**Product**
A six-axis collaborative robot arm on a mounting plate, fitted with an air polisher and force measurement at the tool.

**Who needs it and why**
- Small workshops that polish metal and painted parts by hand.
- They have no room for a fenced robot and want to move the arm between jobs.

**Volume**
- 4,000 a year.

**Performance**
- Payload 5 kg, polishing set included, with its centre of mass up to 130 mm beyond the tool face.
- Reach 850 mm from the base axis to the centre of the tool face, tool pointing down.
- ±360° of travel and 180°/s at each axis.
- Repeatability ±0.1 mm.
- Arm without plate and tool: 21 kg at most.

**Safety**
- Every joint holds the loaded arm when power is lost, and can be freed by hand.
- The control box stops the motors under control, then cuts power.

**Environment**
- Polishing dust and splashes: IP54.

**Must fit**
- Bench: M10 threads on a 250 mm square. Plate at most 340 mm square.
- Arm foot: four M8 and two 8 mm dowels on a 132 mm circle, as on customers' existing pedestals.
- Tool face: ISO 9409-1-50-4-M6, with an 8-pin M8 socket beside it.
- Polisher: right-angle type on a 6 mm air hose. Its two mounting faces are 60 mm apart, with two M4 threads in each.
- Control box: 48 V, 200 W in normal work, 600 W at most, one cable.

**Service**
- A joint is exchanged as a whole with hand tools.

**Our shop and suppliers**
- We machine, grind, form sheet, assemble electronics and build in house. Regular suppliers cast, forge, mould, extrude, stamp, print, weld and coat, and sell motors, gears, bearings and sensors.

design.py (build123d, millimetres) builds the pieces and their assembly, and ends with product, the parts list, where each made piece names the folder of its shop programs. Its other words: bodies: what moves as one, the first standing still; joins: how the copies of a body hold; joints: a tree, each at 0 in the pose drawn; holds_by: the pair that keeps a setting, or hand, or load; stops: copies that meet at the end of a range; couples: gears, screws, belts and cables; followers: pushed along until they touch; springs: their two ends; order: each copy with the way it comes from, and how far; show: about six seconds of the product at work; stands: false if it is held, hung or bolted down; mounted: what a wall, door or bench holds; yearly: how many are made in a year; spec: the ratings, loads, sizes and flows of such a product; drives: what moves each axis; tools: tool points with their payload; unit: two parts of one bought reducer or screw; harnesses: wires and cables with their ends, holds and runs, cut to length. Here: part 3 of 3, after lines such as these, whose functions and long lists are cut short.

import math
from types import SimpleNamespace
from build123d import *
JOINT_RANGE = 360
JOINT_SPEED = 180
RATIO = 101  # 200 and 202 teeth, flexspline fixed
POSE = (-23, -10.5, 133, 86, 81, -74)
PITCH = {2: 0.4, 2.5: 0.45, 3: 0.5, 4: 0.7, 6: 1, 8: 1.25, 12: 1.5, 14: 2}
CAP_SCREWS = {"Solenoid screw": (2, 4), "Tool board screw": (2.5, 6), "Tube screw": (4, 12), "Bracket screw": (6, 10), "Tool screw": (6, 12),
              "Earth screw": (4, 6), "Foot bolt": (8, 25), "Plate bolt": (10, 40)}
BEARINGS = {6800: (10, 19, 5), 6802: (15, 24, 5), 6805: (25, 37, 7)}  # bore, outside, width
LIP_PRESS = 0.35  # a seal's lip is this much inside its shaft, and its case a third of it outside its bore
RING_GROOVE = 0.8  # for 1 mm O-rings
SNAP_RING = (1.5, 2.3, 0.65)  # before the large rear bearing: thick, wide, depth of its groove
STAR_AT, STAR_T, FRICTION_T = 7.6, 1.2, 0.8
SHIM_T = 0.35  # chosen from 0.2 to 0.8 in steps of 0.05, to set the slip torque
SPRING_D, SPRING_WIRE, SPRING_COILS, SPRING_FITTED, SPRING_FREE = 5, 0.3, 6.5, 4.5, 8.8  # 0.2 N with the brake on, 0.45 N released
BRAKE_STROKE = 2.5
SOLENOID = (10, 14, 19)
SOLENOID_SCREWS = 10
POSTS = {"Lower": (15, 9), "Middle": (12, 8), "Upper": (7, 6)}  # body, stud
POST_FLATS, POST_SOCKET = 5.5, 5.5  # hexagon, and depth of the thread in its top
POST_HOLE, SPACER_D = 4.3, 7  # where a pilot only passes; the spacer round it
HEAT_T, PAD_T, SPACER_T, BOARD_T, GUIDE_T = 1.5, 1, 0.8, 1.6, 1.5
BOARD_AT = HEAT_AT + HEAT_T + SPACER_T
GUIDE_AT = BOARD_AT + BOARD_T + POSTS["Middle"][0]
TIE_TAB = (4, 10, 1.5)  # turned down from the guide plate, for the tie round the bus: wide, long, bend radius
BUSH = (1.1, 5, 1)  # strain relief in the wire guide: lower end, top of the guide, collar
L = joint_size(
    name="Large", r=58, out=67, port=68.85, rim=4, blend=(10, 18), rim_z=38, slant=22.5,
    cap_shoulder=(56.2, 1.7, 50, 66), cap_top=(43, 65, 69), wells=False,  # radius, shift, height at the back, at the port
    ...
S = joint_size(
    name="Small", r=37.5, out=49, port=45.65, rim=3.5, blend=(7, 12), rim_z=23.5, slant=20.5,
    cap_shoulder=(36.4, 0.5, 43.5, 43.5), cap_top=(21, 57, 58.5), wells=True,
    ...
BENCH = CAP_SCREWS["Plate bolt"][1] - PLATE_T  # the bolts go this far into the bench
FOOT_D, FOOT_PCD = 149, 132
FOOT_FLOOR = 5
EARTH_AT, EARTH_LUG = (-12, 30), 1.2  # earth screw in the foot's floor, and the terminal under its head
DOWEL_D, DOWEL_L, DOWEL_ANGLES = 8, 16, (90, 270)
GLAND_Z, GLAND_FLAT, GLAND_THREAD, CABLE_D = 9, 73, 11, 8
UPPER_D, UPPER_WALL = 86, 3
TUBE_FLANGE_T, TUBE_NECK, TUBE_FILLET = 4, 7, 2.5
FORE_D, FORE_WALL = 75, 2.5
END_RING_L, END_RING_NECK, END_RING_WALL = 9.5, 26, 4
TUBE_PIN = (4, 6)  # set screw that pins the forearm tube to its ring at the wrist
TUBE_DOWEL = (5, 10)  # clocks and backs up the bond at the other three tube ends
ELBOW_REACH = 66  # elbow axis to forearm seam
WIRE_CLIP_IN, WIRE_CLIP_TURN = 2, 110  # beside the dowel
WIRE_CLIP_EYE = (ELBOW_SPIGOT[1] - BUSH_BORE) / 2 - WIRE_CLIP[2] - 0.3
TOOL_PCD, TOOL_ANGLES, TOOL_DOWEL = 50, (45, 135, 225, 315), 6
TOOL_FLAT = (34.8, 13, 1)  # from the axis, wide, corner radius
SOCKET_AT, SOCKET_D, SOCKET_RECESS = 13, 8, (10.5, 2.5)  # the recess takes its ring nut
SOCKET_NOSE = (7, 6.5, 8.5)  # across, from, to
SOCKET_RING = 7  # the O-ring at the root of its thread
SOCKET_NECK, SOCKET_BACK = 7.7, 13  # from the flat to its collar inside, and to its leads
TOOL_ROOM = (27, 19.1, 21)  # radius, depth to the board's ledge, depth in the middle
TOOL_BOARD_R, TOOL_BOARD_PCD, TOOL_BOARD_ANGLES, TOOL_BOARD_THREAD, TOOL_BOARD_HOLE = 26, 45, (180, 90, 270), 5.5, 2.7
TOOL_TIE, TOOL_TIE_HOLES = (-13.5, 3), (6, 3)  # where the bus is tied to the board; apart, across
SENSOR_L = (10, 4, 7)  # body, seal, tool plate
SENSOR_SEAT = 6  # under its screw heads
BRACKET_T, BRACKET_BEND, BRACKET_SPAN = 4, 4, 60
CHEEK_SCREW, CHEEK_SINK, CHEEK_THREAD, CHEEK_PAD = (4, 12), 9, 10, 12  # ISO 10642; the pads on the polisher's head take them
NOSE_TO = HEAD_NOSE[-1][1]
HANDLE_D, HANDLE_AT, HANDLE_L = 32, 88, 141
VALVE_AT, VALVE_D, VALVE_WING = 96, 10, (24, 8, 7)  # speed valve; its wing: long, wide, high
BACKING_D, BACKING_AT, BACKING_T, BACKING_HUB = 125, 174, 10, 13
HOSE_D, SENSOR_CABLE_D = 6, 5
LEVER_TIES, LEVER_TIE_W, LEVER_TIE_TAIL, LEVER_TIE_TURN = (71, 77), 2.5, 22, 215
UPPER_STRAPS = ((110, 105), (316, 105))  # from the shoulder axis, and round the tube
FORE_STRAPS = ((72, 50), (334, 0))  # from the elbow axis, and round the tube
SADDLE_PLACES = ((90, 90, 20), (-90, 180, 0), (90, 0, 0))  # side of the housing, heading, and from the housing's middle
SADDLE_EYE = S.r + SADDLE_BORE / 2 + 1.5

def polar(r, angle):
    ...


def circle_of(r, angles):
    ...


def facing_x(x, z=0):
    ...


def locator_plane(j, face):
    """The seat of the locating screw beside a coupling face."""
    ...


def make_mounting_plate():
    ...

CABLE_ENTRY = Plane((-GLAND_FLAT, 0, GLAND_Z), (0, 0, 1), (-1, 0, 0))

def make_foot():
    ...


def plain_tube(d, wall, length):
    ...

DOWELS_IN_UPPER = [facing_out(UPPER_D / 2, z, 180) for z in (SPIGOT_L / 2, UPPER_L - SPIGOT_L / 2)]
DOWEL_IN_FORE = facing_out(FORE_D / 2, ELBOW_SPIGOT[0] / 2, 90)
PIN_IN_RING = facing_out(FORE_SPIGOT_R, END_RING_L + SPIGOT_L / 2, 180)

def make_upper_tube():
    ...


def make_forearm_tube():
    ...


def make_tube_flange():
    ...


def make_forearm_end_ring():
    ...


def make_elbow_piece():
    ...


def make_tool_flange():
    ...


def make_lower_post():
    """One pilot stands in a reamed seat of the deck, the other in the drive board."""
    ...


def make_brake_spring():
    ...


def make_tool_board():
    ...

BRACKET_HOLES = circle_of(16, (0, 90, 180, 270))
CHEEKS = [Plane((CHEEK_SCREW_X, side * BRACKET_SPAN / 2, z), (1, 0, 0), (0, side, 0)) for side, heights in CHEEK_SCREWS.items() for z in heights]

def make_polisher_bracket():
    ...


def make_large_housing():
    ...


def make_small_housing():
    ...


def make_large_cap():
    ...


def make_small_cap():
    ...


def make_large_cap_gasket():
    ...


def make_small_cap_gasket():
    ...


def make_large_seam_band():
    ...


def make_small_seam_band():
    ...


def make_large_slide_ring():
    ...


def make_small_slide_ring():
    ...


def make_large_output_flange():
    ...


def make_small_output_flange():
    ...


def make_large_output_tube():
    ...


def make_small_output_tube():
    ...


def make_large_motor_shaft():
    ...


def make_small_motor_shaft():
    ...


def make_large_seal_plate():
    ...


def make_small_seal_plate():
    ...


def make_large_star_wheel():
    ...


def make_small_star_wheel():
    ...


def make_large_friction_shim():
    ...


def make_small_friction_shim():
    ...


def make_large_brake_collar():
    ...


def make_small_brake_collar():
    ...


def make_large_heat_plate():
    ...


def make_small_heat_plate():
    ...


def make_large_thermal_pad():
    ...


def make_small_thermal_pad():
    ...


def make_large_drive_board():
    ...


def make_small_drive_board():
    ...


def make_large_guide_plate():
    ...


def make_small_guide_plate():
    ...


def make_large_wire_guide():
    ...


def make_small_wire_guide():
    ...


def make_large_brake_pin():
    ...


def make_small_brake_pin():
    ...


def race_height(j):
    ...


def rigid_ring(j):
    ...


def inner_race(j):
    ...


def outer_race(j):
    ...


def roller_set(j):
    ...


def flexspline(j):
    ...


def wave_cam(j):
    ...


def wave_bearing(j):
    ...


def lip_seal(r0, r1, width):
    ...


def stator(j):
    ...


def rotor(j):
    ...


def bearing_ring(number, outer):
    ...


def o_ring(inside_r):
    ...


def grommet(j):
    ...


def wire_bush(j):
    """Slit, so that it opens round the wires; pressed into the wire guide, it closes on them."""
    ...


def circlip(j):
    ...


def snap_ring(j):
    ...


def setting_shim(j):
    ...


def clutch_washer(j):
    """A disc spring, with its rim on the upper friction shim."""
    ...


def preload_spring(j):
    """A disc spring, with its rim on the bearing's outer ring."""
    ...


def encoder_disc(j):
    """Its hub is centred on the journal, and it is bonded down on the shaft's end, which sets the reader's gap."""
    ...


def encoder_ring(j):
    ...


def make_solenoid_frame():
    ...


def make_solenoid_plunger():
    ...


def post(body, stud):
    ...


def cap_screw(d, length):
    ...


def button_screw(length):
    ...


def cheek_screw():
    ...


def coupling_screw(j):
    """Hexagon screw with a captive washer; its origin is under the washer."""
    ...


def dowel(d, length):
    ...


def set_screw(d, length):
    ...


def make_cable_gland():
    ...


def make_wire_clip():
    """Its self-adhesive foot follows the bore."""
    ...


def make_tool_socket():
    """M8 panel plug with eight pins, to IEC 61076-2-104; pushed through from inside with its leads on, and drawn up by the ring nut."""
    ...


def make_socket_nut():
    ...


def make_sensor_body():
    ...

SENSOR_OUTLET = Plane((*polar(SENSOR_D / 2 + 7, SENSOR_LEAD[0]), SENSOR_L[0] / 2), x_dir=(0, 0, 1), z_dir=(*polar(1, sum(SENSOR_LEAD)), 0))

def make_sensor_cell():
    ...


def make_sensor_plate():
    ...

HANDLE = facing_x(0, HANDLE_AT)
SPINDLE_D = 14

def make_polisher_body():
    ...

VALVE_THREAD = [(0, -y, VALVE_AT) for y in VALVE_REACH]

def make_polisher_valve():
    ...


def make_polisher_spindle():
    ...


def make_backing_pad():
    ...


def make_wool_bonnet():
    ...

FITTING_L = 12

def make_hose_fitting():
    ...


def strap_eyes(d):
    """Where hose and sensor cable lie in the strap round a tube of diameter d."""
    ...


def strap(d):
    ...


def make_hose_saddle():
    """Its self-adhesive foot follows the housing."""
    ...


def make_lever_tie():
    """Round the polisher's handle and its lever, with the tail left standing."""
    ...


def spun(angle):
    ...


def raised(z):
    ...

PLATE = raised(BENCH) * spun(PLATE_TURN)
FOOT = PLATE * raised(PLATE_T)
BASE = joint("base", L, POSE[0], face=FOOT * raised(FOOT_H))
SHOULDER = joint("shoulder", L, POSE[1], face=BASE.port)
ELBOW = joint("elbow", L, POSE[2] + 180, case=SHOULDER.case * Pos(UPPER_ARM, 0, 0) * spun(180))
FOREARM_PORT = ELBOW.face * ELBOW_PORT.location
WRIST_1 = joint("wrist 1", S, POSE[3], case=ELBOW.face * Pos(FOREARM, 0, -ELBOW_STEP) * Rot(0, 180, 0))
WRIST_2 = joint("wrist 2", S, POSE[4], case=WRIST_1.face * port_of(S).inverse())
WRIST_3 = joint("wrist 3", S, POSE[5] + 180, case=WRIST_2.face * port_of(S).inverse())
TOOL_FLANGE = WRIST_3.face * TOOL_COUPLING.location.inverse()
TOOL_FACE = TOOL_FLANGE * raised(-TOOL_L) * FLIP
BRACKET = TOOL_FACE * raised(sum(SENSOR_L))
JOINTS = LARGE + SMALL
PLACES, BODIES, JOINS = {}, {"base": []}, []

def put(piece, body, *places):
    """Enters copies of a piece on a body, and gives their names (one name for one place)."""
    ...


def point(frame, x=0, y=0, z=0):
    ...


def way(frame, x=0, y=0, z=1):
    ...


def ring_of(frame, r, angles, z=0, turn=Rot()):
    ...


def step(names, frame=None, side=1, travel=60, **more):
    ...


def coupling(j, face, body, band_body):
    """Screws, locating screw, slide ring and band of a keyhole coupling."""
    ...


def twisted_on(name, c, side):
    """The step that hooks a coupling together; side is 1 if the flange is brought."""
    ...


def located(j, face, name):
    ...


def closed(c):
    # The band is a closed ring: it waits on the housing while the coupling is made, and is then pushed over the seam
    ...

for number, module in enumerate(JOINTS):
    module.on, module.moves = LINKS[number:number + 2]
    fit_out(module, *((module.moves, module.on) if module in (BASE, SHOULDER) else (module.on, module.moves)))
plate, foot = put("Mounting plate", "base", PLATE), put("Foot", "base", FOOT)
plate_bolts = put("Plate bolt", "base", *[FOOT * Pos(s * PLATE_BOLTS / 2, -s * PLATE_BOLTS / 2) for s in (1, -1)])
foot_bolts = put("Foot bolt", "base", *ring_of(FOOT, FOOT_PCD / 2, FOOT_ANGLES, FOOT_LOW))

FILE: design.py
dowels = put("Dowel", "base", *ring_of(FOOT, FOOT_PCD / 2, DOWEL_ANGLES, -DOWEL_L / 2))
GLAND = FOOT * CABLE_ENTRY.location * spun(30)
EARTH = FOOT * Pos(*EARTH_AT, FOOT_FLOOR)
gland, earth_screw = put("Cable gland", "base", GLAND), put("Earth screw", "base", EARTH * raised(EARTH_LUG))

UPPER_TUBE = SHOULDER.port * raised(TUBE_NECK)
*UPPER_DOWELS, FORE_DOWEL = (tube * seat.offset(-TUBE_DOWEL[1]).location for tube, seat in zip((UPPER_TUBE, UPPER_TUBE, FOREARM_PORT), (*DOWELS_IN_UPPER, DOWEL_IN_FORE)))
upper_tube, upper_dowels = put("Upper tube", "upper arm", UPPER_TUBE), put("Tube dowel", "upper arm", *UPPER_DOWELS)
tube_flanges = put("Tube flange", "upper arm", SHOULDER.port, ELBOW.port)
tube_screws = [put("Tube screw", "upper arm", *ring_of(m.port, L.bolt_r, L.port_angles, TUBE_FLANGE_T)) for m in (SHOULDER, ELBOW)]
tube_locators = put("Large locating screw", "upper arm", *[m.port * locator_plane(L, Plane.XY).location for m in (SHOULDER, ELBOW)])

WIRE_CLIP_AT = FOREARM_PORT * raised(WIRE_CLIP_IN) * spun(WIRE_CLIP_TURN)
elbow_piece, wire_clip = put("Elbow piece", "forearm", ELBOW.face), put("Wire clip", "forearm", WIRE_CLIP_AT)
forearm_tube, fore_dowel = put("Forearm tube", "forearm", FOREARM_PORT), put("Tube dowel", "forearm", FORE_DOWEL)
end_ring = put("Forearm end ring", "forearm", WRIST_1.port)
tube_pin = put("Forearm set screw", "forearm", WRIST_1.port * PIN_IN_RING.offset(TUBE_PIN[1] - END_RING_WALL).location)
wrist_end = coupling(S, WRIST_1.port, "forearm", "forearm")

TOOL_BOARD, SOCKET = TOOL_FLANGE * raised(-TOOL_ROOM[1]), TOOL_FLANGE * facing_x(TOOL_FLAT[0], -SOCKET_AT).location
tool_flange, tool_board, socket = put("Tool flange", "tool link", TOOL_FLANGE), put("Tool board", "tool link", TOOL_BOARD), put("Tool socket", "tool link", SOCKET)
socket_seal = put("Socket collar O-ring", "tool link", SOCKET * raised(-SOCKET_NECK - RING_GROOVE / 2))
socket_nut, socket_ring = put("Socket nut", "tool link", SOCKET), put("Socket O-ring", "tool link", SOCKET * raised(0.5))
board_screws = put("Tool board screw", "tool link", *ring_of(TOOL_BOARD, TOOL_BOARD_PCD / 2, TOOL_BOARD_ANGLES, BOARD_T))

FITTING = BRACKET * HANDLE.offset(HANDLE_L).location
sensor = [put(f"Sensor {layer}", "tool link", TOOL_FACE) for layer in ("body", "cell", "plate")]
sensor_screws = put("Tool screw", "tool link", *ring_of(TOOL_FACE, TOOL_PCD / 2, TOOL_ANGLES, SENSOR_SEAT))
bracket, bracket_screws = put("Polisher bracket", "tool link", BRACKET), put("Bracket screw", "tool link", *[BRACKET * Pos(*p, BRACKET_T) for p in BRACKET_HOLES])
cheek_screws = put("Cheek screw", "tool link", *[BRACKET * cheek.offset(BRACKET_T).location for cheek in CHEEKS])
polisher, valve, fitting = put("Polisher body", "tool link", BRACKET), put("Polisher valve", "tool link", BRACKET), put("Hose fitting", "tool link", FITTING)
lever_ties = put("Lever tie", "tool link", *[BRACKET * HANDLE.offset(x).location for x in LEVER_TIES])
spindle, *wool_pad = (put(piece, "pad", BRACKET) for piece in ("Polisher spindle", "Backing pad", "Wool bonnet"))
STRAPS = [SHOULDER.port * raised(z - L.port) * spun(turn) for z, turn in UPPER_STRAPS] + [FOREARM_PORT * raised(z - ELBOW_REACH) * spun(turn) for z, turn in FORE_STRAPS]
straps = put("Upper tube strap", "upper arm", *STRAPS[:2]) + put("Forearm strap", "forearm", *STRAPS[2:])
WRISTS = (WRIST_1, WRIST_2, WRIST_3)
SADDLES = [m.case * spun(side) * Rot(heading, 0, 0) * raised(z) for m, (side, heading, z) in zip(WRISTS, SADDLE_PLACES)]
saddles = [put("Hose saddle", m.case_body, at) for m, at in zip(WRISTS, SADDLES)]

TUBE_ENDS = [*((f, upper_tube) for f in tube_flanges), (elbow_piece, forearm_tube), (end_ring, forearm_tube)]
JOINS += [*([d, plate, "press"] for d in dowels), *([*pair, how] for pair in TUBE_ENDS for how in ("glue", "press")),
          *([d, f, "press"] for d, f in zip(upper_dowels, tube_flanges)), [fore_dowel, elbow_piece, "press"], [wire_clip, elbow_piece, "glue"],
          *([tie, polisher, "tie"] for tie in lever_ties), *([s, upper_tube, "clamp"] for s in straps[:2]), *([s, forearm_tube, "clamp"] for s in straps[2:]),
          *([s, m.housing, "glue"] for s, m in zip(saddles, WRISTS))]


def module_group(m, carried=None):
    """A module is built aside, with the screws of the coupling on its side port started."""
    return {"group": f"{m.name} module", "steps": m.steps + ([step(carried.screws, m.port)] if carried else [])}


def from_the_sides(screws, port):
    """The screws round the upper tube are brought in sideways, half of them from each side."""
    half = len(screws) // 2
    return [step(some, path=[[25 * v for v in way(port)], [80 * v for v in way(port, y=side, z=0)]]) for some, side in ((screws[:half], 1), (screws[half:], -1))]


# Screws and posts go in with medium thread locker, all but the cap and earth screws: M3 at 1.3 N m, M4 at 3, M8 at 20, posts and caps at 0.4.
# A sleeve through the deck backs the rear motor bearing's inner ring while the shaft is pressed in.
ORDER = [
    step(plate), step(plate_bolts, FOOT), step(dowels, FOOT),
    {"group": "foot", "steps": [step(foot), step(gland, GLAND), step(earth_screw, FOOT), step(BASE.seam.screws, FOOT)]}, step("@foot", FOOT), step(foot_bolts, FOOT),
    module_group(BASE, SHOULDER.seam), twisted_on("@base module", BASE.seam, 1), *closed(BASE.seam),
    module_group(SHOULDER), twisted_on("@shoulder module", SHOULDER.seam, 1), *closed(SHOULDER.seam),
    {"group": "upper tube", "steps": [step(upper_tube), step(tube_flanges[0], SHOULDER.port, -1), step(tube_flanges[1], ELBOW.port, -1),
                                      *[step(name, at, travel=20) for name, at in zip(upper_dowels, UPPER_DOWELS)]]},
    step("@upper tube", SHOULDER.port), located(L, SHOULDER.port, tube_locators[0]), *from_the_sides(tube_screws[0], SHOULDER.port),
    module_group(ELBOW), step("@elbow module", ELBOW.port, -1), located(L, ELBOW.port, tube_locators[1]), *from_the_sides(tube_screws[1], ELBOW.port),
    {"group": "forearm", "steps": [step(elbow_piece), step(wire_clip, FOREARM_PORT), step(forearm_tube, FOREARM_PORT), step(fore_dowel, FORE_DOWEL, travel=20),
                                   step(end_ring, WRIST_1.port, -1), step(tube_pin, WRIST_1.port * PIN_IN_RING.location, travel=20), step(ELBOW.seam.screws, ELBOW.face)]},
    twisted_on("@forearm", ELBOW.seam, -1), *closed(ELBOW.seam),
    module_group(WRIST_1, wrist_end), twisted_on("@wrist 1 module", wrist_end, -1), *closed(wrist_end),
    module_group(WRIST_2, WRIST_1.seam), twisted_on("@wrist 2 module", WRIST_1.seam, -1), *closed(WRIST_1.seam),
    module_group(WRIST_3, WRIST_2.seam), twisted_on("@wrist 3 module", WRIST_2.seam, -1), *closed(WRIST_2.seam),
    {"group": "tool flange", "steps": [{"group": "socket", "steps": [step(socket), step(socket_seal, SOCKET, travel=20)]}, step(tool_flange),
                                       step("@socket", path=[[-20 * v for v in way(SOCKET)], [40 * v for v in way(TOOL_BOARD)]]),
                                       step(socket_nut, SOCKET, travel=20), step(socket_ring, SOCKET, travel=20),
                                       step(tool_board, TOOL_BOARD), step(board_screws, TOOL_BOARD), step(WRIST_3.seam.screws, TOOL_BOARD)]},
    twisted_on("@tool flange", WRIST_3.seam, -1), *closed(WRIST_3.seam),
    *[step(name, m.case, travel=50) for m in JOINTS for name in (m.bush, m.gasket, m.cap, m.cap_screws)],
    step(sensor, TOOL_FACE), step(sensor_screws, TOOL_FACE), step(bracket, BRACKET), step(bracket_screws, BRACKET, travel=110),
    step([polisher, valve, spindle], BRACKET, travel=100), step(cheek_screws[:2], BRACKET * CHEEKS[0].location, travel=20),
    step(cheek_screws[2:], BRACKET * CHEEKS[2].location, travel=20), step(fitting, FITTING), step(wool_pad, BRACKET),
    *[step(name, at * Rot(0, 90, 0), travel=5) for name, at in zip(saddles, SADDLES)], *[step(s, in_place="tied") for s in straps + lever_ties]]

# ================================================================ wiring; inside the arm
# +48V, 12.5 A peak: from the control box, by the supply cable, then from drive board to drive board and on to the tool board. The box has a slow 8 A fuse
# and takes up braking energy at 50 V; its controller keeps the sum of all six drives to 600 W. The wrists and the tool hang behind the elbow board's 5 A fuse.
# +12V, 0.6 A, and +3V3, 0.15 A: made on each drive board. +24V, 0.6 A, and +3V3: made on the tool board.
# Each motor: three half bridges of its own board, by the motor leads on J5. Each brake: a switch of that board, by the leads on J6.
# Both encoders of a joint are read by chips on its board. All boards share one RS-485 pair, which the tool board terminates.
# The stop button is at the control box, which ramps the motors down and cuts +48V 0.5 s later (stop category 1), so the brakes fall in at rest.
# The cable's 0.13 ohm keeps the boards between 46.4 and 51.5 V. Under 44.4 V a board cuts its gate drivers and drops its brake: at once if its joint is
# at rest, else 0.4 to 0.8 s later, and until then it brakes its motor. Over 53.2 V, or at its second processor's word, it cuts at once.
# Protective earth and the cable's screen end at a screw in the foot. The arm carries only 48 V (PELV); from that screw a core in the data plugs drains static
# and leakage from each housing, by its board's first post, and from the tool flange. Bare coupling faces and the spigots' lands join tubes and elbow piece to them.
# The force sensor takes 24 V and sends its data by its own cable outside the arm. The polisher takes air from a spring-return dump valve in the cell,
# which hangs on the control box's stop output, so that the stop button vents the hose too.
# In a joint the wires lie loose, and one turn twists them over 126 mm (2860 degrees a metre; AWG22 bears 2990) or, in a wrist, 99 mm (3640; AWG26 bears 3950).
XT30, NANO_FIT = ((2,), (1,)), ((3, 4), (1, 2))
DATA_LINES = (("A", "white"), ("B", "black"), ("EARTH", "green"))
FREE_LENGTHS = {
    "Supply cable": (65, 28), "Earth": (54,), "Supply": (190,), "Shoulder": (180,), "Upper arm": (400,), "Forearm": (250,), "Forearm tube": (344,), "Wrist 2": (138,), "Wrist 3": (138,), "Tool": (135,),
    "Large J1": (36,), "Large J2": (42,), "Large J3": (30,), "Large J4": (45,), "Large J7": (44,), "Small J1": (26,), "Small J2": (32,), "Small J3": (25,), "Small J4": (38,),
    "Tool J1": (23,), "Tool J3": (14,), "Tool socket": (22,), "Large motor": (80,), "Large brake": (29,), "Small motor": (60,), "Small brake": (22,),
    "Air hose": (328, 206.3, 430, 266, 209), "Sensor cable": (328, 206.8, 430, 266, 209), "Wrist loops": (445, 420), "Hose loop": (510,), "Sensor loop": (400,)}


def run(name, *stages, **more):
    """Ends and holds with the points between them, and the free length of each stretch."""
    lengths, via = iter(FREE_LENGTHS[name]), []
    for stage in stages[:-1]:
        via += [stage, next(lengths)] if isinstance(stage, str) else stage
    return {"via": via + [stages[-1]], **more}


def points(frame, *places):
    return [point(frame, *p) for p in places]


def fan_out(side, size, board, ways, hold, onward):
    """One end of a bus harness: power plug and data plug, their runs, and the hold that keeps twist and pull away from them."""
    ends = {f"{side} {kind}": {"board": board, "ref": ref, "keyed": "either will do: like sockets are in parallel"} for kind, ref in zip(("power", "data"), ways)}
    runs = [run(f"{size} {ref}", end, ways[ref], side, **cover) for end, ref, cover in zip(ends, ways, ({}, {"cover": "twisted"}))]
    return SimpleNamespace(ends=ends, runs=runs, hold={side: hold}, onward=onward)

def through_bore(side, m, power="J2"):
    """Through the bush in the wire guide, and out by the output tube."""
    j, top = m.size, m.size.deck + GUIDE_AT
    ways = {ref: points(m.case, *[(k * j.sockets[ref][0], k * j.sockets[ref][1], top + (13 if j is L else 10)) for k in (0.8, 0.3)]) for ref in (power, "J4")}
    bush = {"by": m.bush, "at": point(m.case, z=top + BUSH[1] - 1.5), "along": way(m.case, z=-1), "after": m.bush}
    end = fan_out(side, j.name, m.board, ways, bush, points(m.case, (0, 0, j.tube_from)))
    if j is S:  # the crimped contacts click into their housing once they are through the tube
        end.ends[f"{side} power"]["fitted_in_place"] = True
    return end


def through_port(side, m):
    """Tied to the guide plate's tab, then down past the board and out of the side port."""
    j, top, edge = m.size, m.size.deck + GUIDE_AT, m.size.tab_r + 1.8
    ways = {ref: points(m.case, ((j.sockets[ref][0] + edge) / 2, j.sockets[ref][1] / 2, top + arch)) for ref, arch in (("J1", 13 if j is L else 8), ("J3", 4))}
    tie = {"tie": m.guide_plate, "at": point(m.case, edge, 0, top - TIE_TAB[1] + 3.5), "along": way(m.case, z=-1)}
    return fan_out(side, j.name, m.board, ways, tie, points(m.case, (edge + 2, 0, j.star_at), (edge + 4, 0, j.deck / 2)))


def bus_wires(gauge, count, amps, plugs, plus="+48V"):
    """Each pole is shared among count wires: the finer they are, the more twist they bear. plugs: the contacts of plus and minus at either end."""
    power = [[net, f"a power.{a[k % len(a)]}", f"b power.{b[k % len(b)]}", f"AWG{gauge} {colour} PTFE flex", round(amps / count, 2)]
             for net, colour, a, b in zip((plus, "GND"), ("red", "black"), *plugs) for k in range(count)]
    return power + [[net, f"a data.{k}", f"b data.{k}", f"AWG26 {colour} PTFE flex", 0.05] for k, (net, colour) in enumerate(DATA_LINES, 1)]


def bus():
    (x, y), low = TOOL_TIE, BOARD_T + 1.4
    bend = {"bend": {"by": wire_clip, "at": point(WIRE_CLIP_AT, WIRE_CLIP_EYE), "along": way(WIRE_CLIP_AT), "after": wire_clip}}
    tool = fan_out("b", "Tool", tool_board, {"J1": [], "J3": []}, {"tie": tool_board, "at": point(TOOL_BOARD, x, y, low), "along": way(TOOL_BOARD, 0, -1, 0)},
                   points(TOOL_BOARD, (-1, 6, 6), (x / 2, y + 9, 5)))
    tool.ends["b power"]["out"] = way(TOOL_BOARD, -1, 0, 0)
    for name, after, a, between, b, wires in (
            ("Shoulder", SHOULDER, through_port("a", BASE), {}, through_bore("b", SHOULDER), bus_wires(22, 2, 10, (XT30, XT30))),
            ("Upper arm", ELBOW, through_port("a", SHOULDER), {}, through_port("b", ELBOW), bus_wires(18, 1, 10, (XT30, XT30))),
            ("Forearm", WRIST_1, through_bore("a", ELBOW, "J7"), bend, through_port("b", WRIST_1), bus_wires(24, 2, 5, (NANO_FIT, NANO_FIT), "+48V_WRIST>+48V")),
            ("Wrist 2", WRIST_2, through_bore("a", WRIST_1), {}, through_port("b", WRIST_2), bus_wires(26, 2, 5, (NANO_FIT, NANO_FIT))),
            ("Wrist 3", WRIST_3, through_bore("a", WRIST_2), {}, through_port("b", WRIST_3), bus_wires(26, 2, 3, (NANO_FIT, NANO_FIT))),
            ("Tool", WRIST_3, through_bore("a", WRIST_3), {}, tool, bus_wires(26, 2, 0.5, (NANO_FIT, NANO_FIT)))):
        if between:
            main = [run(name, "a", a.onward, *between), run(f"{name} tube", *between, b.onward, "b", cover="twisted")]
        else:
            main = [run(name, "a", a.onward, b.onward, "b", **({"cover": "twisted"} if after is ELBOW else {}))]
        yield {"name": name, "after": f"@{after.name} module", "ends": a.ends | b.ends, "holds": a.hold | between | b.hold, "wires": wires,
               "runs": [*main, *a.runs, *b.runs]}


def leads(name, after, unit_end, board, ref, way_there, wires, length):
    return {"name": name.capitalize(), "after": after, "ends": {"a": {"by": "lead", **unit_end}, "b": {"board": board, "ref": ref}},
            "runs": [run(length, "a", way_there, "b")], "wires": [[net, f"a.{k}", f"b.{k}", wire, amps] for k, (net, wire, amps) in enumerate(wires, 1)]}


def module_leads(m):
    j, slot = m.size, m.case * spun(m.size.lead_angle)
    (gauge, arch), low, board, edge = (16, 26) if j is L else (22, 16), j.stack[1] + j.coil - 1.7, j.deck + BOARD_AT, j.board_r - 2.7
    coil = {"on": m.stator, "at": point(slot, j.stator_r - 2, 0, low), "out": way(slot, 1, 0, 0), "row": way(slot, 0, 1, 0), "pitch": 2.1}
    yield leads(f"{m.name} motor", m.board, coil, m.board, "J5", points(slot, (edge, 0, low + 12), (edge, 0, board + 10), ((edge + j.motor_socket) / 2, 0, board + arch)),
                [(net, f"AWG{gauge} {colour} PTFE flex", j.amps) for net, colour in zip("UVW", ("red", "white", "black"))], f"{j.name} motor")
    coil = {"on": m.solenoid, "at": point(m.coil_at, -SOLENOID[0] / 2, 0, -5), "out": way(m.pin_at, -1, 0, 0), "row": way(m.pin_at, 0, 1, 0), "pitch": 1}
    yield leads(f"{m.name} brake", f"@{m.name} guide", coil, m.board, "J6", [], [(net, "AWG28 blue PTFE", 0.17) for net in ("+12V_DRIVE", "BRAKE")], f"{j.name} brake")


def supply_cable():
    # The cable goes on for 6 m to its plug at the control box, and its screen is spliced to the earth core where the jacket ends
    b = through_bore("b", BASE)
    b.ends["b power"]["fitted_in_place"] = True  # soldered on once the cable is through the gland
    cores = {"+48V": ("red 2 mm2", 10), "GND": ("black 2 mm2", 10), "A": ("white 0.14 mm2", 0.05), "B": ("grey 0.14 mm2", 0.05), "EARTH": ("green-yellow 1 mm2", 0.05)}
    number = {net: str(k) for k, net in enumerate(cores, 1)}
    inside = bus_wires(22, 2, 10, (XT30, XT30)) + [["EARTH", None, "earth.1", "1 mm2 green-yellow", 0]]
    return {"name": "Supply", "after": "@base module", "wires": [[net, f"strip.{number[net]}", *rest] for net, _, *rest in inside],
            "ends": {"box": {"by": "open", "at": point(GLAND, z=75), "out": way(GLAND, z=-1)},
                     "strip": {"by": "strip", "at": point(GLAND, z=-18), "along": way(GLAND, z=-1)},
                     "earth": {"on": foot, "by": "ring M4", "at": point(EARTH), "out": way(EARTH, 0, -1, 0), "row": way(EARTH), "after": earth_screw}, **b.ends},
            "holds": {"gland": {"by": gland, "at": point(GLAND, z=10), "along": way(GLAND, z=-1)}, **b.hold},
            "runs": [run("Supply cable", "box", "gland", "strip"), run("Earth", "strip", "earth"), run("Supply", "strip", b.onward, "b"), *b.runs],
            "cables": [{"kind": "2x2+1x1+2x0.14 screened cable", "d": CABLE_D, "from": "box", "to": "strip",
                        "cores": [[net, number[net], number[net], *core] for net, core in cores.items()]}]}


def tool_lines():
    """Air hose and sensor cable: side by side from the cell through the four straps, wrapped together from saddle to saddle, and apart again to the tool."""
    ends = {"polisher": {"on": fitting, "by": "fitting", "at": point(FITTING, z=FITTING_L), "out": way(FITTING)},
            "sensor": {"on": sensor[0], "by": "lead", "at": point(OUTLET), "out": way(OUTLET)}}
    holds = {f"w{k}": {"by": name, "at": point(at, SADDLE_EYE), "along": way(at)} for k, (name, at) in enumerate(zip(saddles, SADDLES), 1)}
    runs = [run("Wrist loops", "w1", points(WRIST_1.case, *WRIST_LOOPS[0]), "w2", points(WRIST_2.case, *WRIST_LOOPS[1]), "w3", cover="grey spiral")]
    for eye, (name, line, loops, last, tool) in enumerate((("Air hose", "air", HOSE_WAY, "Hose loop", "polisher"), ("Sensor cable", "data", CABLE_WAY, "Sensor loop", "sensor"))):
        (start, *rise), elbow, wrist = (points(raised(BENCH), *loop) for loop in loops)
        ends[line] = {"by": "open", "at": start, "out": way(PLATE)}
        eyes = {f"{line}{k}": {"by": straps[k], "at": point(STRAPS[k], *strap_eyes(d)[eye]), "along": way(STRAPS[k])} for k, d in enumerate((UPPER_D, UPPER_D, FORE_D, FORE_D))}
        holds.update(eyes)
        s0, s1, s2, s3 = eyes
        runs += [run(name, line, rise, s0, s1, elbow, s2, s3, points(WRIST_1.case, *ROUND_WRIST), "w1"), run(last, "w3", wrist, tool)]
    return {"name": "Tool lines", "ends": ends, "holds": holds, "runs": runs,
            "cables": [{"kind": "blue PU hose 6x4", "d": HOSE_D, "from": "air", "to": "polisher"},
                       {"kind": "grey robot sensor cable", "d": SENSOR_CABLE_D, "amps": 0.1, "from": "data", "to": "sensor"}]}


# From the bench to the upper tube, round the elbow, and round wrist 3.
# The elbow and each wrist have a loop of their own, full enough to wind a whole turn either way
HOSE_WAY = ([(38, -160, 3), (36, -176, 42), (24, -184, 78), (-7, -170, 110), (-44, -136, 132), (-85, -92, 162), (-112, -68, 197)],
            [(-121, -132, 462), (-85, -146, 504), (-42, -143, 545), (-3, -110, 572), (25, -26, 560)],
            [(-66, 350, 372), (-63, 345, 336), (-71, 320, 287), (-117, 285, 258), (-182, 290, 226), (-250, 305, 217), (-310, 345, 233), (-325, 390, 258)])
CABLE_WAY = ([(30, -162, 3), (28, -178, 42), (16, -187, 75), (-12, -174, 104), (-48, -140, 126), (-90, -96, 157), (-119, -70, 195)],
             [(-132, -130, 462), (-108, -143, 511), (-70, -137, 560), (-35, -100, 592), (20, -24, 564)],
             [(-66, 350, 372), (-54, 355, 339), (-37, 329, 282), (-70, 290, 248), (-120, 280, 226), (-160, 295, 240), (-160, 320, 275), (-141, 345, 308)])
# Round the end of the first wrist housing, and the loops of wrists 1 and 2
ROUND_WRIST = [(*polar(SADDLE_EYE, angle), 0) for angle in range(270, 89, -45)]
WRIST_LOOPS = ([(40, 47, 0), (34, 94, -20), (13, 149, -40), (-51, 141, -65), (-61, 73, -90), (-46, 29, -95)],
               [(0, -48, -39), (40, -69, -50), (122, -44, -55), (150, 0, -70), (109, 51, -90), (54, 18, -95)])
OUTLET = TOOL_FACE * SENSOR_OUTLET.location
TOOL_LINES = zip(("AI2", "AI3", "DI1", "DI0", "+24V", "DO1", "DO0", "GND"), ("white", "brown", "green", "yellow", "grey", "pink", "blue", "red"))
HARNESSES = [
    supply_cable(), *bus(), *(harness for m in JOINTS for harness in module_leads(m)),
    leads("tool socket", tool_board, {"on": socket, "at": point(SOCKET, z=-SOCKET_BACK), "out": way(SOCKET, z=-1), "row": way(TOOL_BOARD, 0, 1, 0), "pitch": 0.8}, tool_board, "J5", [],
          [(net, f"AWG28 {colour} PTFE", 0.6) for net, colour in TOOL_LINES], "Tool socket"),
    tool_lines()]


# ================================================================ what each piece is
GREY, BLUE = "#66686c paint", "#8db7d9 plastic"
ALU, SHEET = "aluminium 6061-T6", "aluminium 5052-H32"


def made(name, material, finish, **more):
    return {name: {"folder": name.lower().replace(" ", "_"), "material": material, "finish": finish, **more}}


def unit(name, finish, material, grams=None, **more):
    return {"bought": name, "finish": finish, "material": material, **({"grams": grams} if grams else {}), **more}


def thread(male, d, start, end, pitch=None):
    return {"male": male, "d": d, "pitch": pitch or PITCH[d], "from": list(start), "to": list(end)}


def module_pieces(j):
    n, (rated, peak), grams = j.name, j.motor, j.grams
    gear = "strain wave reducer, hat type, size {}, ratio 100, {} N m average, {} N m peak, with crossed roller bearing".format(j.gear, *j.gear_torque)
    motor = f"frameless servo motor {2 * j.stator_r} x {j.stack[1] - j.stack[0]}, 48 V, {rated} N m rated, {peak} N m peak, 3500 rpm"
    shaft, washer = BEARINGS[j.bearing][0], {3: 0.5, 4: 0.8}[j.screw]
    return {
        **made(f"{n} housing", "aluminium A380", GREY), **made(f"{n} cap", "PP", BLUE), **made(f"{n} cap gasket", "foam", "black rubber"),
        **made(f"{n} seam band", "rubber NBR", "black rubber"), **made(f"{n} slide ring", "PTFE", "light grey plastic", flexible=True),
        **made(f"{n} output flange", "aluminium 7075-T6", "aluminium"), **made(f"{n} output tube", ALU, "aluminium"),
        **made(f"{n} motor shaft", "alloy steel 42CrMo4", "steel"), **made(f"{n} seal plate", ALU, "aluminium"),
        **made(f"{n} star wheel", "spring steel", "blackened steel"), **made(f"{n} heat plate", SHEET, "aluminium"),
        **made(f"{n} thermal pad", "silicone", "grey rubber"), **made(f"{n} drive board", "FR4", "#16233f plastic"),
        **made(f"{n} guide plate", SHEET, "aluminium"), **made(f"{n} wire guide", "acetal (POM)", "black plastic"),
        **made(f"{n} brake pin", "alloy steel 42CrMo4", "steel"), **made(f"{n} friction shim", "steel C45", "blackened steel"),
        **made(f"{n} brake collar", "free-cutting steel 11SMnPb30", "steel"),
        f"{n} stator": unit(motor, "copper", "copper", grams["stator"]), f"{n} rotor": unit(motor, "steel", "steel", grams["rotor"]),
        **{f"{n} {part}": unit(gear, "steel", "steel", grams[part]) for part in ("wave cam", "wave bearing", "rigid ring", "flexspline", "outer race", "roller set")},
        f"{n} inner race": unit(gear, "steel", "steel", grams["inner race"], threads=[
            thread(False, j.screw, (*p, j.ring_from), (*p, j.ring_from + j.race_thread)) for p in circle_of(j.flange_screw_r, j.flange_angles)]),
        f"{n} output seal": unit(gear, "black rubber", "rubber NBR", 2),
        f"{n} shaft seal": unit("radial shaft seal {} x {} x {}, NBR".format(*j.seal), "black rubber", "rubber NBR", 2),
        f"{n} O-ring": {"bought": f"ORING {2 * j.gear_pilot_r:g}x1"}, f"{n} plate O-ring": {"bought": f"ORING {2 * j.plate_ring_r:g}x1"},
        f"{n} grommet": unit(f"sleeve grommet for a {j.tube_bore} mm bore", "black rubber", "rubber NBR"),
        f"{n} wire bush": unit(f"slit strain relief bush for a {j.tube_bore} mm bore, grips 2.3 to 3.5 mm", "black rubber", "rubber NBR"),
        f"{n} preload spring": unit(f"preload disc spring for a {2 * j.seat_r:g} mm ball bearing, {j.preload_t} thick, free height {j.preload_free}, {j.preload} N at {j.preload_h}",
                                    "steel", "spring steel", flexible=True),
        f"{n} circlip": unit(f"circlip DIN 471 {shaft} x {j.clip_t}", "blackened steel", "spring steel", flexible=True),
        f"{n} setting shim": unit(f"shim washer DIN 988 {shaft} x {j.shim_d} x {SHIM_T}", "steel", "spring steel"),
        f"{n} clutch washer": unit(f"disc spring washer {j.shim_d} x {shaft + 0.2} x {j.clutch_t}, free height {j.clutch_free}, {j.clutch_force} N at {j.clutch_h}",
                                   "steel", "spring steel", flexible=True),
        f"{n} motor encoder disc": unit(f"reflective encoder code disc {2 * j.disc_r:g} with hub, 318 lines an inch", "chrome", "aluminium"),
        f"{n} output encoder ring": unit(f"encoder ring {2 * j.ring_r} with hub, magnetised across its diameter", "dark grey plastic", "steel"),
        f"{n} gear screw": {"bought": f"ISO4762 M{j.screw}x{j.gear_screw}"}, f"{n} flange screw": {"bought": f"ISO4762 M{j.screw}x{j.flange_screw}"},
        f"{n} locating screw": {"bought": f"ISO7380 M3x{j.locator}", "finish": "stainless steel"},
        f"{n} coupling screw": unit(f"hexagon screw with captive washer ISO 10644 M{j.screw}x{j.coupling_screw} 10.9", "zinc steel", "steel",
                                    threads=[thread(True, j.screw, (0, 0, 0), (0, 0, washer - j.coupling_screw))])}


SOLENOID_NAME = "open-frame push solenoid 12 V 2 W, 0.6 N at 2.5 mm stroke, 2 N pulled in"
SENSOR_NAME = "six-axis force and torque sensor 200 N, 24 V"
POLISHER_NAME = "right-angle air polisher with vane motor, 6 bar, 2500 rpm"
PAD_NAME = "lambswool polishing pad on its backing plate, M14"
PIECES = {
    **module_pieces(L), **module_pieces(S),
    **made("Mounting plate", ALU, "aluminium"), **made("Foot", ALU, "aluminium"), **made("Upper tube", ALU, "aluminium"), **made("Tube flange", ALU, "aluminium"),
    **made("Elbow piece", "aluminium A356", GREY), **made("Forearm tube", ALU, "aluminium"), **made("Forearm end ring", ALU, "aluminium"),
    **made("Tool flange", ALU, "aluminium"), **made("Tool board", "FR4", "#16233f plastic"), **made("Polisher bracket", SHEET, "black paint"),
    **made("Brake spring", "stainless steel 304", "stainless steel"), **made("Lower post", "brass C360", "nickel"),
    "Large snap ring": unit(f"snap ring for bores SB {2 * L.seat_r:g} x {SNAP_RING[0]}", "blackened steel", "spring steel", flexible=True),
    **{f"Bearing {number} {ring} ring": unit("sealed ball bearing {}-2RS C3, {} x {} x {}".format(number, *sizes), "steel", "steel")
       for number, sizes in BEARINGS.items() for ring in ("outer", "inner")},
    "Board spacer": unit(f"spacer washer {POST_HOLE} x {SPACER_D} x {SPACER_T}", "nickel", "brass"), "Forearm set screw": {"bought": "ISO4026 M{}x{}".format(*TUBE_PIN), "finish": "stainless steel"},
    "Solenoid frame": unit(SOLENOID_NAME, "#2450b8 plastic", "steel", 11, threads=[thread(False, 2, (0, s * SOLENOID_SCREWS / 2, 0), (0, s * SOLENOID_SCREWS / 2, -3.2)) for s in (1, -1)]),
    "Solenoid plunger": unit(SOLENOID_NAME, "steel", "steel", 2),
    **{f"{name} post": unit(f"hexagon standoff M3 x {body}, male and female", "nickel", "brass", threads=[
        thread(True, 3, (0, 0, 0), (0, 0, -stud)), thread(False, 3, (0, 0, body), (0, 0, body - POST_SOCKET))]) for name, (body, stud) in POSTS.items() if name != "Lower"},
    **{name: {"bought": f"ISO4762 M{d}x{length}", "finish": "zinc steel"} for name, (d, length) in CAP_SCREWS.items()},
    "Cheek screw": {"bought": "ISO10642 M{}x{}".format(*CHEEK_SCREW), "finish": "blackened steel"},
    "Cap screw": {"bought": "ISO7380 M3x6", "finish": "stainless steel"}, "Dowel": {"bought": f"ISO2338 {DOWEL_D}x{DOWEL_L}"},
    "Tube dowel": {"bought": "ISO2338 {}x{}".format(*TUBE_DOWEL)},
    "Cable gland": unit("cable gland M12 x 1.5 for 6.5 to 8 mm, with its seal", "nickel", "brass", threads=[thread(True, 12, (0, 0, 0), (0, 0, -8))]),
    "Tool socket": unit("M8 panel connector, 8 pins, rear mounted, with leads", "nickel", "brass", 5,
                        threads=[thread(True, SOCKET_D, (0, 0, -SOCKET_RECESS[1] - 2), (0, 0, SOCKET_NOSE[1]), 1)]),
    "Socket nut": unit("slotted round panel nut M8 x 1", "nickel", "brass", threads=[thread(False, SOCKET_D, (0, 0, -SOCKET_RECESS[1]), (0, 0, 0), 1)]),
    "Socket collar O-ring": {"bought": f"ORING {SOCKET_D}x1"}, "Socket O-ring": {"bought": f"ORING {SOCKET_RING}x1"},
    "Sensor body": unit(SENSOR_NAME, "aluminium", "aluminium", 160), "Sensor cell": unit(SENSOR_NAME, "black paint", "aluminium", 25),
    "Sensor plate": unit(SENSOR_NAME, "aluminium", "aluminium", 60, threads=[thread(False, 6, (*p, sum(SENSOR_L)), (*p, sum(SENSOR_L[:2]))) for p in BRACKET_HOLES]),
    "Polisher body": unit(POLISHER_NAME, "black paint", "aluminium", 750, threads=[
        *(thread(False, CHEEK_SCREW[0], c.origin, c.offset(-CHEEK_THREAD).origin) for c in CHEEKS), thread(False, 10, HANDLE.offset(HANDLE_L).origin, HANDLE.offset(HANDLE_L - 9).origin, 1),
        thread(False, VALVE_D, *VALVE_THREAD, 1)]),
    "Polisher valve": unit(POLISHER_NAME, "chrome", "steel", 15, threads=[thread(True, VALVE_D, *VALVE_THREAD, 1)]),
    "Polisher spindle": unit(POLISHER_NAME, "steel", "steel", 110, threads=[thread(True, SPINDLE_D, (0, 0, BACKING_AT - BACKING_HUB), (0, 0, BACKING_AT))]),
    "Backing pad": unit(PAD_NAME, "black plastic", "PA6", 110, threads=[thread(False, SPINDLE_D, (0, 0, BACKING_AT - BACKING_HUB), (0, 0, BACKING_AT + 3))]),
    "Wool bonnet": unit(PAD_NAME, "#d8d6c0 felt", "felt", 45),
    "Hose fitting": unit("push-in fitting M10 x 1 for 6 mm hose", "nickel", "brass", 12, threads=[thread(True, 10, (0, 0, 0), (0, 0, -7), 1)]),
    "Wire clip": unit("self-adhesive locking wire clip for 2.3 to 3.5 mm", "black plastic", "PA6", flexible=True),
    "Lever tie": unit(f"cable tie {LEVER_TIE_W} x 150", "#d8d6c0 plastic", "PA6", flexible=True),
    "Hose saddle": unit("self-adhesive locking cable saddle for 11 to 13 mm, with a flexible foot", "black plastic", "PA6", flexible=True),
    "Upper tube strap": unit("cable tie 4.8 x 360 with twin saddle clip", "black plastic", "PA6", flexible=True),
    "Forearm strap": unit("cable tie 4.8 x 300 with twin saddle clip", "black plastic", "PA6", flexible=True)}


def copies(piece, shape):
    return [place * shape for place in PLACES[piece]]


if __name__ == "__main__":
    assembly = Compound(children=[
        *copies("Mounting plate", make_mounting_plate()),  # Mounting plate
        *copies("Foot", make_foot()),  # Foot
        *copies("Upper tube", make_upper_tube()),  # Upper tube
        *copies("Tube flange", make_tube_flange()),  # Tube flange
        *copies("Elbow piece", make_elbow_piece()),  # Elbow piece
        *copies("Forearm tube", make_forearm_tube()),  # Forearm tube
        *copies("Forearm end ring", make_forearm_end_ring()),  # Forearm end ring
        *copies("Tool flange", make_tool_flange()),  # Tool flange
        *copies("Tool board", make_tool_board()),  # Tool board
        *copies("Polisher bracket", make_polisher_bracket()),  # Polisher bracket
        *copies("Brake spring", make_brake_spring()),  # Brake spring
        *copies("Large housing", make_large_housing()),  # Large housing
        *copies("Large cap", make_large_cap()),  # Large cap
        *copies("Large cap gasket", make_large_cap_gasket()),  # Large cap gasket
        *copies("Large seam band", make_large_seam_band()),  # Large seam band
        *copies("Large slide ring", make_large_slide_ring()),  # Large slide ring
        *copies("Large output flange", make_large_output_flange()),  # Large output flange
        *copies("Large output tube", make_large_output_tube()),  # Large output tube
        *copies("Large motor shaft", make_large_motor_shaft()),  # Large motor shaft
        *copies("Large seal plate", make_large_seal_plate()),  # Large seal plate
        *copies("Large star wheel", make_large_star_wheel()),  # Large star wheel
        *copies("Large friction shim", make_large_friction_shim()),  # Large friction shim
        *copies("Large brake collar", make_large_brake_collar()),  # Large brake collar
        *copies("Large heat plate", make_large_heat_plate()),  # Large heat plate
        *copies("Large thermal pad", make_large_thermal_pad()),  # Large thermal pad
        *copies("Large drive board", make_large_drive_board()),  # Large drive board
        *copies("Large guide plate", make_large_guide_plate()),  # Large guide plate
        *copies("Large wire guide", make_large_wire_guide()),  # Large wire guide
        *copies("Large brake pin", make_large_brake_pin()),  # Large brake pin
        *copies("Large stator", stator(L)),  # Large stator
        *copies("Large rotor", rotor(L)),  # Large rotor
        *copies("Large wave cam", wave_cam(L)),  # Large wave cam
        *copies("Large wave bearing", wave_bearing(L)),  # Large wave bearing
        *copies("Large rigid ring", rigid_ring(L)),  # Large rigid ring
        *copies("Large flexspline", flexspline(L)),  # Large flexspline
        *copies("Large outer race", outer_race(L)),  # Large outer race
        *copies("Large inner race", inner_race(L)),  # Large inner race
        *copies("Large roller set", roller_set(L)),  # Large roller set
        *copies("Large output seal", lip_seal(L.race_r - 0.2 - LIP_PRESS, L.race_r + 2.8, 3)),  # Large output seal
        *copies("Large shaft seal", lip_seal(L.seal[0] / 2 - LIP_PRESS, L.seal[1] / 2 + LIP_PRESS / 3, L.seal[2])),  # Large shaft seal
        *copies("Large O-ring", o_ring(L.gear_pilot_r)),  # Large O-ring
        *copies("Large plate O-ring", o_ring(L.plate_ring_r)),  # Large plate O-ring
        *copies("Large preload spring", preload_spring(L)),  # Large preload spring
        *copies("Large wire bush", wire_bush(L)),  # Large wire bush
        *copies("Large grommet", grommet(L)),  # Large grommet
        *copies("Large circlip", circlip(L)),  # Large circlip
        *copies("Large snap ring", snap_ring(L)),  # Large snap ring
        *copies("Large setting shim", setting_shim(L)),  # Large setting shim
        *copies("Large clutch washer", clutch_washer(L)),  # Large clutch washer
        *copies("Large motor encoder disc", encoder_disc(L)),  # Large motor encoder disc
        *copies("Large output encoder ring", encoder_ring(L)),  # Large output encoder ring
        *copies("Large gear screw", cap_screw(L.screw, L.gear_screw)),  # Large gear screw
        *copies("Large flange screw", cap_screw(L.screw, L.flange_screw)),  # Large flange screw
        *copies("Large locating screw", button_screw(L.locator)),  # Large locating screw
        *copies("Large coupling screw", coupling_screw(L)),  # Large coupling screw
        *copies("Small housing", make_small_housing()),  # Small housing
        *copies("Small cap", make_small_cap()),  # Small cap
        *copies("Small cap gasket", make_small_cap_gasket()),  # Small cap gasket
        *copies("Small seam band", make_small_seam_band()),  # Small seam band
        *copies("Small slide ring", make_small_slide_ring()),  # Small slide ring
        *copies("Small output flange", make_small_output_flange()),  # Small output flange
        *copies("Small output tube", make_small_output_tube()),  # Small output tube
        *copies("Small motor shaft", make_small_motor_shaft()),  # Small motor shaft
        *copies("Small seal plate", make_small_seal_plate()),  # Small seal plate
        *copies("Small star wheel", make_small_star_wheel()),  # Small star wheel
        *copies("Small friction shim", make_small_friction_shim()),  # Small friction shim
        *copies("Small brake collar", make_small_brake_collar()),  # Small brake collar
        *copies("Small heat plate", make_small_heat_plate()),  # Small heat plate
        *copies("Small thermal pad", make_small_thermal_pad()),  # Small thermal pad
        *copies("Small drive board", make_small_drive_board()),  # Small drive board
        *copies("Small guide plate", make_small_guide_plate()),  # Small guide plate
        *copies("Small wire guide", make_small_wire_guide()),  # Small wire guide
        *copies("Small brake pin", make_small_brake_pin()),  # Small brake pin
        *copies("Small stator", stator(S)),  # Small stator
        *copies("Small rotor", rotor(S)),  # Small rotor
        *copies("Small wave cam", wave_cam(S)),  # Small wave cam
        *copies("Small wave bearing", wave_bearing(S)),  # Small wave bearing
        *copies("Small rigid ring", rigid_ring(S)),  # Small rigid ring
        *copies("Small flexspline", flexspline(S)),  # Small flexspline
        *copies("Small outer race", outer_race(S)),  # Small outer race
        *copies("Small inner race", inner_race(S)),  # Small inner race
        *copies("Small roller set", roller_set(S)),  # Small roller set
        *copies("Small output seal", lip_seal(S.race_r - 0.2 - LIP_PRESS, S.race_r + 2.8, 3)),  # Small output seal
        *copies("Small shaft seal", lip_seal(S.seal[0] / 2 - LIP_PRESS, S.seal[1] / 2 + LIP_PRESS / 3, S.seal[2])),  # Small shaft seal
        *copies("Small O-ring", o_ring(S.gear_pilot_r)),  # Small O-ring
        *copies("Small plate O-ring", o_ring(S.plate_ring_r)),  # Small plate O-ring
        *copies("Small preload spring", preload_spring(S)),  # Small preload spring
        *copies("Small wire bush", wire_bush(S)),  # Small wire bush
        *copies("Small grommet", grommet(S)),  # Small grommet
        *copies("Small circlip", circlip(S)),  # Small circlip
        *copies("Small setting shim", setting_shim(S)),  # Small setting shim
        *copies("Small clutch washer", clutch_washer(S)),  # Small clutch washer
        *copies("Small motor encoder disc", encoder_disc(S)),  # Small motor encoder disc
        *copies("Small output encoder ring", encoder_ring(S)),  # Small output encoder ring
        *copies("Small gear screw", cap_screw(S.screw, S.gear_screw)),  # Small gear screw
        *copies("Small flange screw", cap_screw(S.screw, S.flange_screw)),  # Small flange screw
        *copies("Small locating screw", button_screw(S.locator)),  # Small locating screw
        *copies("Small coupling screw", coupling_screw(S)),  # Small coupling screw
        *copies("Bearing 6800 outer ring", bearing_ring(6800, outer=True)),  # Bearing 6800 outer ring
        *copies("Bearing 6800 inner ring", bearing_ring(6800, outer=False)),  # Bearing 6800 inner ring
        *copies("Bearing 6802 outer ring", bearing_ring(6802, outer=True)),  # Bearing 6802 outer ring
        *copies("Bearing 6802 inner ring", bearing_ring(6802, outer=False)),  # Bearing 6802 inner ring
        *copies("Bearing 6805 outer ring", bearing_ring(6805, outer=True)),  # Bearing 6805 outer ring
        *copies("Bearing 6805 inner ring", bearing_ring(6805, outer=False)),  # Bearing 6805 inner ring
        *copies("Lower post", make_lower_post()),  # Lower post
        *copies("Middle post", post(*POSTS["Middle"])),  # Middle post
        *copies("Upper post", post(*POSTS["Upper"])),  # Upper post
        *copies("Solenoid screw", cap_screw(*CAP_SCREWS["Solenoid screw"])),  # Solenoid screw
        *copies("Plate bolt", cap_screw(*CAP_SCREWS["Plate bolt"])),  # Plate bolt
        *copies("Foot bolt", cap_screw(*CAP_SCREWS["Foot bolt"])),  # Foot bolt
        *copies("Tube screw", cap_screw(*CAP_SCREWS["Tube screw"])),  # Tube screw
        *copies("Tool board screw", cap_screw(*CAP_SCREWS["Tool board screw"])),  # Tool board screw
        *copies("Tool screw", cap_screw(*CAP_SCREWS["Tool screw"])),  # Tool screw
        *copies("Bracket screw", cap_screw(*CAP_SCREWS["Bracket screw"])),  # Bracket screw
        *copies("Cheek screw", cheek_screw()),  # Cheek screw
        *copies("Cap screw", button_screw(6)),  # Cap screw
        *copies("Forearm set screw", set_screw(*TUBE_PIN)),  # Forearm set screw
        *copies("Board spacer", plain_tube(SPACER_D, (SPACER_D - POST_HOLE) / 2, SPACER_T)),  # Board spacer
        *copies("Solenoid frame", make_solenoid_frame()),  # Solenoid frame
        *copies("Solenoid plunger", make_solenoid_plunger()),  # Solenoid plunger
        *copies("Dowel", dowel(DOWEL_D, DOWEL_L)),  # Dowel
        *copies("Tube dowel", dowel(*TUBE_DOWEL)),  # Tube dowel
        *copies("Earth screw", cap_screw(*CAP_SCREWS["Earth screw"])),  # Earth screw
        *copies("Cable gland", make_cable_gland()),  # Cable gland
        *copies("Wire clip", make_wire_clip()),  # Wire clip
        *copies("Tool socket", make_tool_socket()),  # Tool socket
        *copies("Socket nut", make_socket_nut()),  # Socket nut
        *copies("Socket collar O-ring", o_ring(SOCKET_D / 2)),  # Socket collar O-ring
        *copies("Socket O-ring", o_ring(SOCKET_RING / 2)),  # Socket O-ring
        *copies("Sensor body", make_sensor_body()),  # Sensor body
        *copies("Sensor cell", make_sensor_cell()),  # Sensor cell
        *copies("Sensor plate", make_sensor_plate()),  # Sensor plate
        *copies("Polisher body", make_polisher_body()),  # Polisher body
        *copies("Polisher valve", make_polisher_valve()),  # Polisher valve
        *copies("Polisher spindle", make_polisher_spindle()),  # Polisher spindle
        *copies("Backing pad", make_backing_pad()),  # Backing pad
        *copies("Wool bonnet", make_wool_bonnet()),  # Wool bonnet
        *copies("Hose fitting", make_hose_fitting()),  # Hose fitting
        *copies("Hose saddle", make_hose_saddle()),  # Hose saddle
        *copies("Lever tie", make_lever_tie()),  # Lever tie
        *copies("Upper tube strap", strap(UPPER_D)),  # Upper tube strap
        *copies("Forearm strap", strap(FORE_D)),  # Forearm strap
    ])

product = {
    "name": "Six-axis collaborative robot arm with air polisher",
    "yearly": 4000,
    "pieces": PIECES,
    "bodies": BODIES,
    "joins": JOINS,

    "joints": [
        # Ranges are those of the modules and their wiring. Shoulder and elbow meet the plate or the arm sooner,
        # and below the first strap the hose and sensor cable lie loose in the cell, from where they pay out as base and shoulder turn
        *({"name": m.name, "type": "hinge", "on": m.on, "moves": m.moves, "at": point(m.case, z=race_height(m.size)), "axis": way(m.case),
           "range": [-JOINT_RANGE - angle, JOINT_RANGE - angle]} for m, angle in zip(JOINTS, POSE)),
        *({"name": f"{m.name} rotor", "type": "hinge", "on": m.case_body, "moves": f"{m.name} rotor", "at": point(m.case), "axis": way(m.case)} for m in JOINTS),
        # A star wheel, phosphated and oiled, is clamped between two keyed shims. With a friction of 0.10 to 0.12 it slips at 1.25 to 1.5 N m (small: 0.17 to 0.24),
        # and each stack is set to that by its shim; at the joint this is over what weight and payload ask and under the reducer's peak
        *({"name": f"{m.name} star", "type": "hinge", "on": f"{m.name} rotor", "moves": f"{m.name} star", "at": point(m.case, z=m.size.star_at + STAR_T / 2),
           "axis": way(m.case), "holds_by": m.slip_clutch} for m in JOINTS),
        # The brakes stand released; without power each spring lifts its pin between the arms of the star wheel
        *({"name": f"{m.name} {part}", "type": "slide", "on": m.case_body, "moves": f"{m.name} {part}", "at": point(at), "axis": way(m.case),
           "range": [0, BRAKE_STROKE]} for m in JOINTS for part, at in (("brake", m.coil_at), ("pin", m.pin_at))),
        {"name": "pad", "type": "hinge", "on": "tool link", "moves": "pad", "at": point(BRACKET, z=NOSE_TO), "axis": way(BRACKET)}],
    "couples": [{"follows": f"{m.name} rotor", "drive": m.name, "ratio": RATIO if m.case_body == m.on else -RATIO, "between": [m.wave, m.rigid], "unit": True} for m in JOINTS],
    "stops": [{"joint": f"{m.name} brake", "at": end, "between": [m.plunger, m.solenoid]} for m in JOINTS for end in (0, BRAKE_STROKE)],
    "followers": [{"joint": f"{m.name} pin", "between": [m.pin, m.plunger], "toward": 1} for m in JOINTS],
    "springs": [{"copy": m.spring, "from": [m.case_body, point(m.pin_at)], "to": [f"{m.name} pin", point(m.pin_at, z=SPRING_FITTED)]} for m in JOINTS],
    "drives": [
        # Rated: the motor's through its gear, or the gear's average if that is less. Peak: the controller's limit
        *({"joint": m.name, "by": [m.stator, m.rotor], "rated": m.size.rated, "peak": m.size.peak, "speed": JOINT_SPEED, "brake": True} for m in JOINTS),
        *({"joint": f"{m.name} brake", "by": [m.solenoid, m.plunger], "rated": 0.6, "peak": 2, "speed": 100} for m in JOINTS),
        {"joint": "pad", "by": [polisher, spindle], "rated": 1, "peak": 2, "speed": 15000}],
    "tools": [{"on": tool_flange, "at": point(TOOL_FACE), "payload_kg": 5}],
    "harnesses": HARNESSES,
    "order": ORDER,
    "show": [
        {"move": {"base": 22, "wrist 2": 20, "wrist 3": 15, "pad": 1080}, "seconds": 1},
        {"move": {"base": 2, "wrist 2": 0, "wrist 3": -15, "shoulder": 2, "elbow": -12, "wrist 1": -10, "pad": 2160}, "seconds": 1.2},
        {"move": {"base": 26, "shoulder": 24, "elbow": -26, "wrist 1": -15, "wrist 2": 10, "wrist 3": 25, "pad": 3240}, "seconds": 1.2},
        {"move": {"base": 55, "shoulder": 12, "elbow": -55, "wrist 1": -40, "wrist 2": -30, "wrist 3": -40, "pad": 3600}, "seconds": 1.4},
        {"move": {**{m.name: 0 for m in JOINTS}, "pad": 4320}, "seconds": 1.5}],
    "stands": False,
    "mounted": [plate, *plate_bolts],
    # The arm's 18.4 kg, with 7.2 kg for the plate and an estimate of 1.5 kg for sensor, bracket and polisher
    "spec": {"grams": 27100, "volts": 48, "watts": 200, "ip": 54, "mates": [[tool_flange, "PCD 50"], [foot, "PCD 132"]]},
}
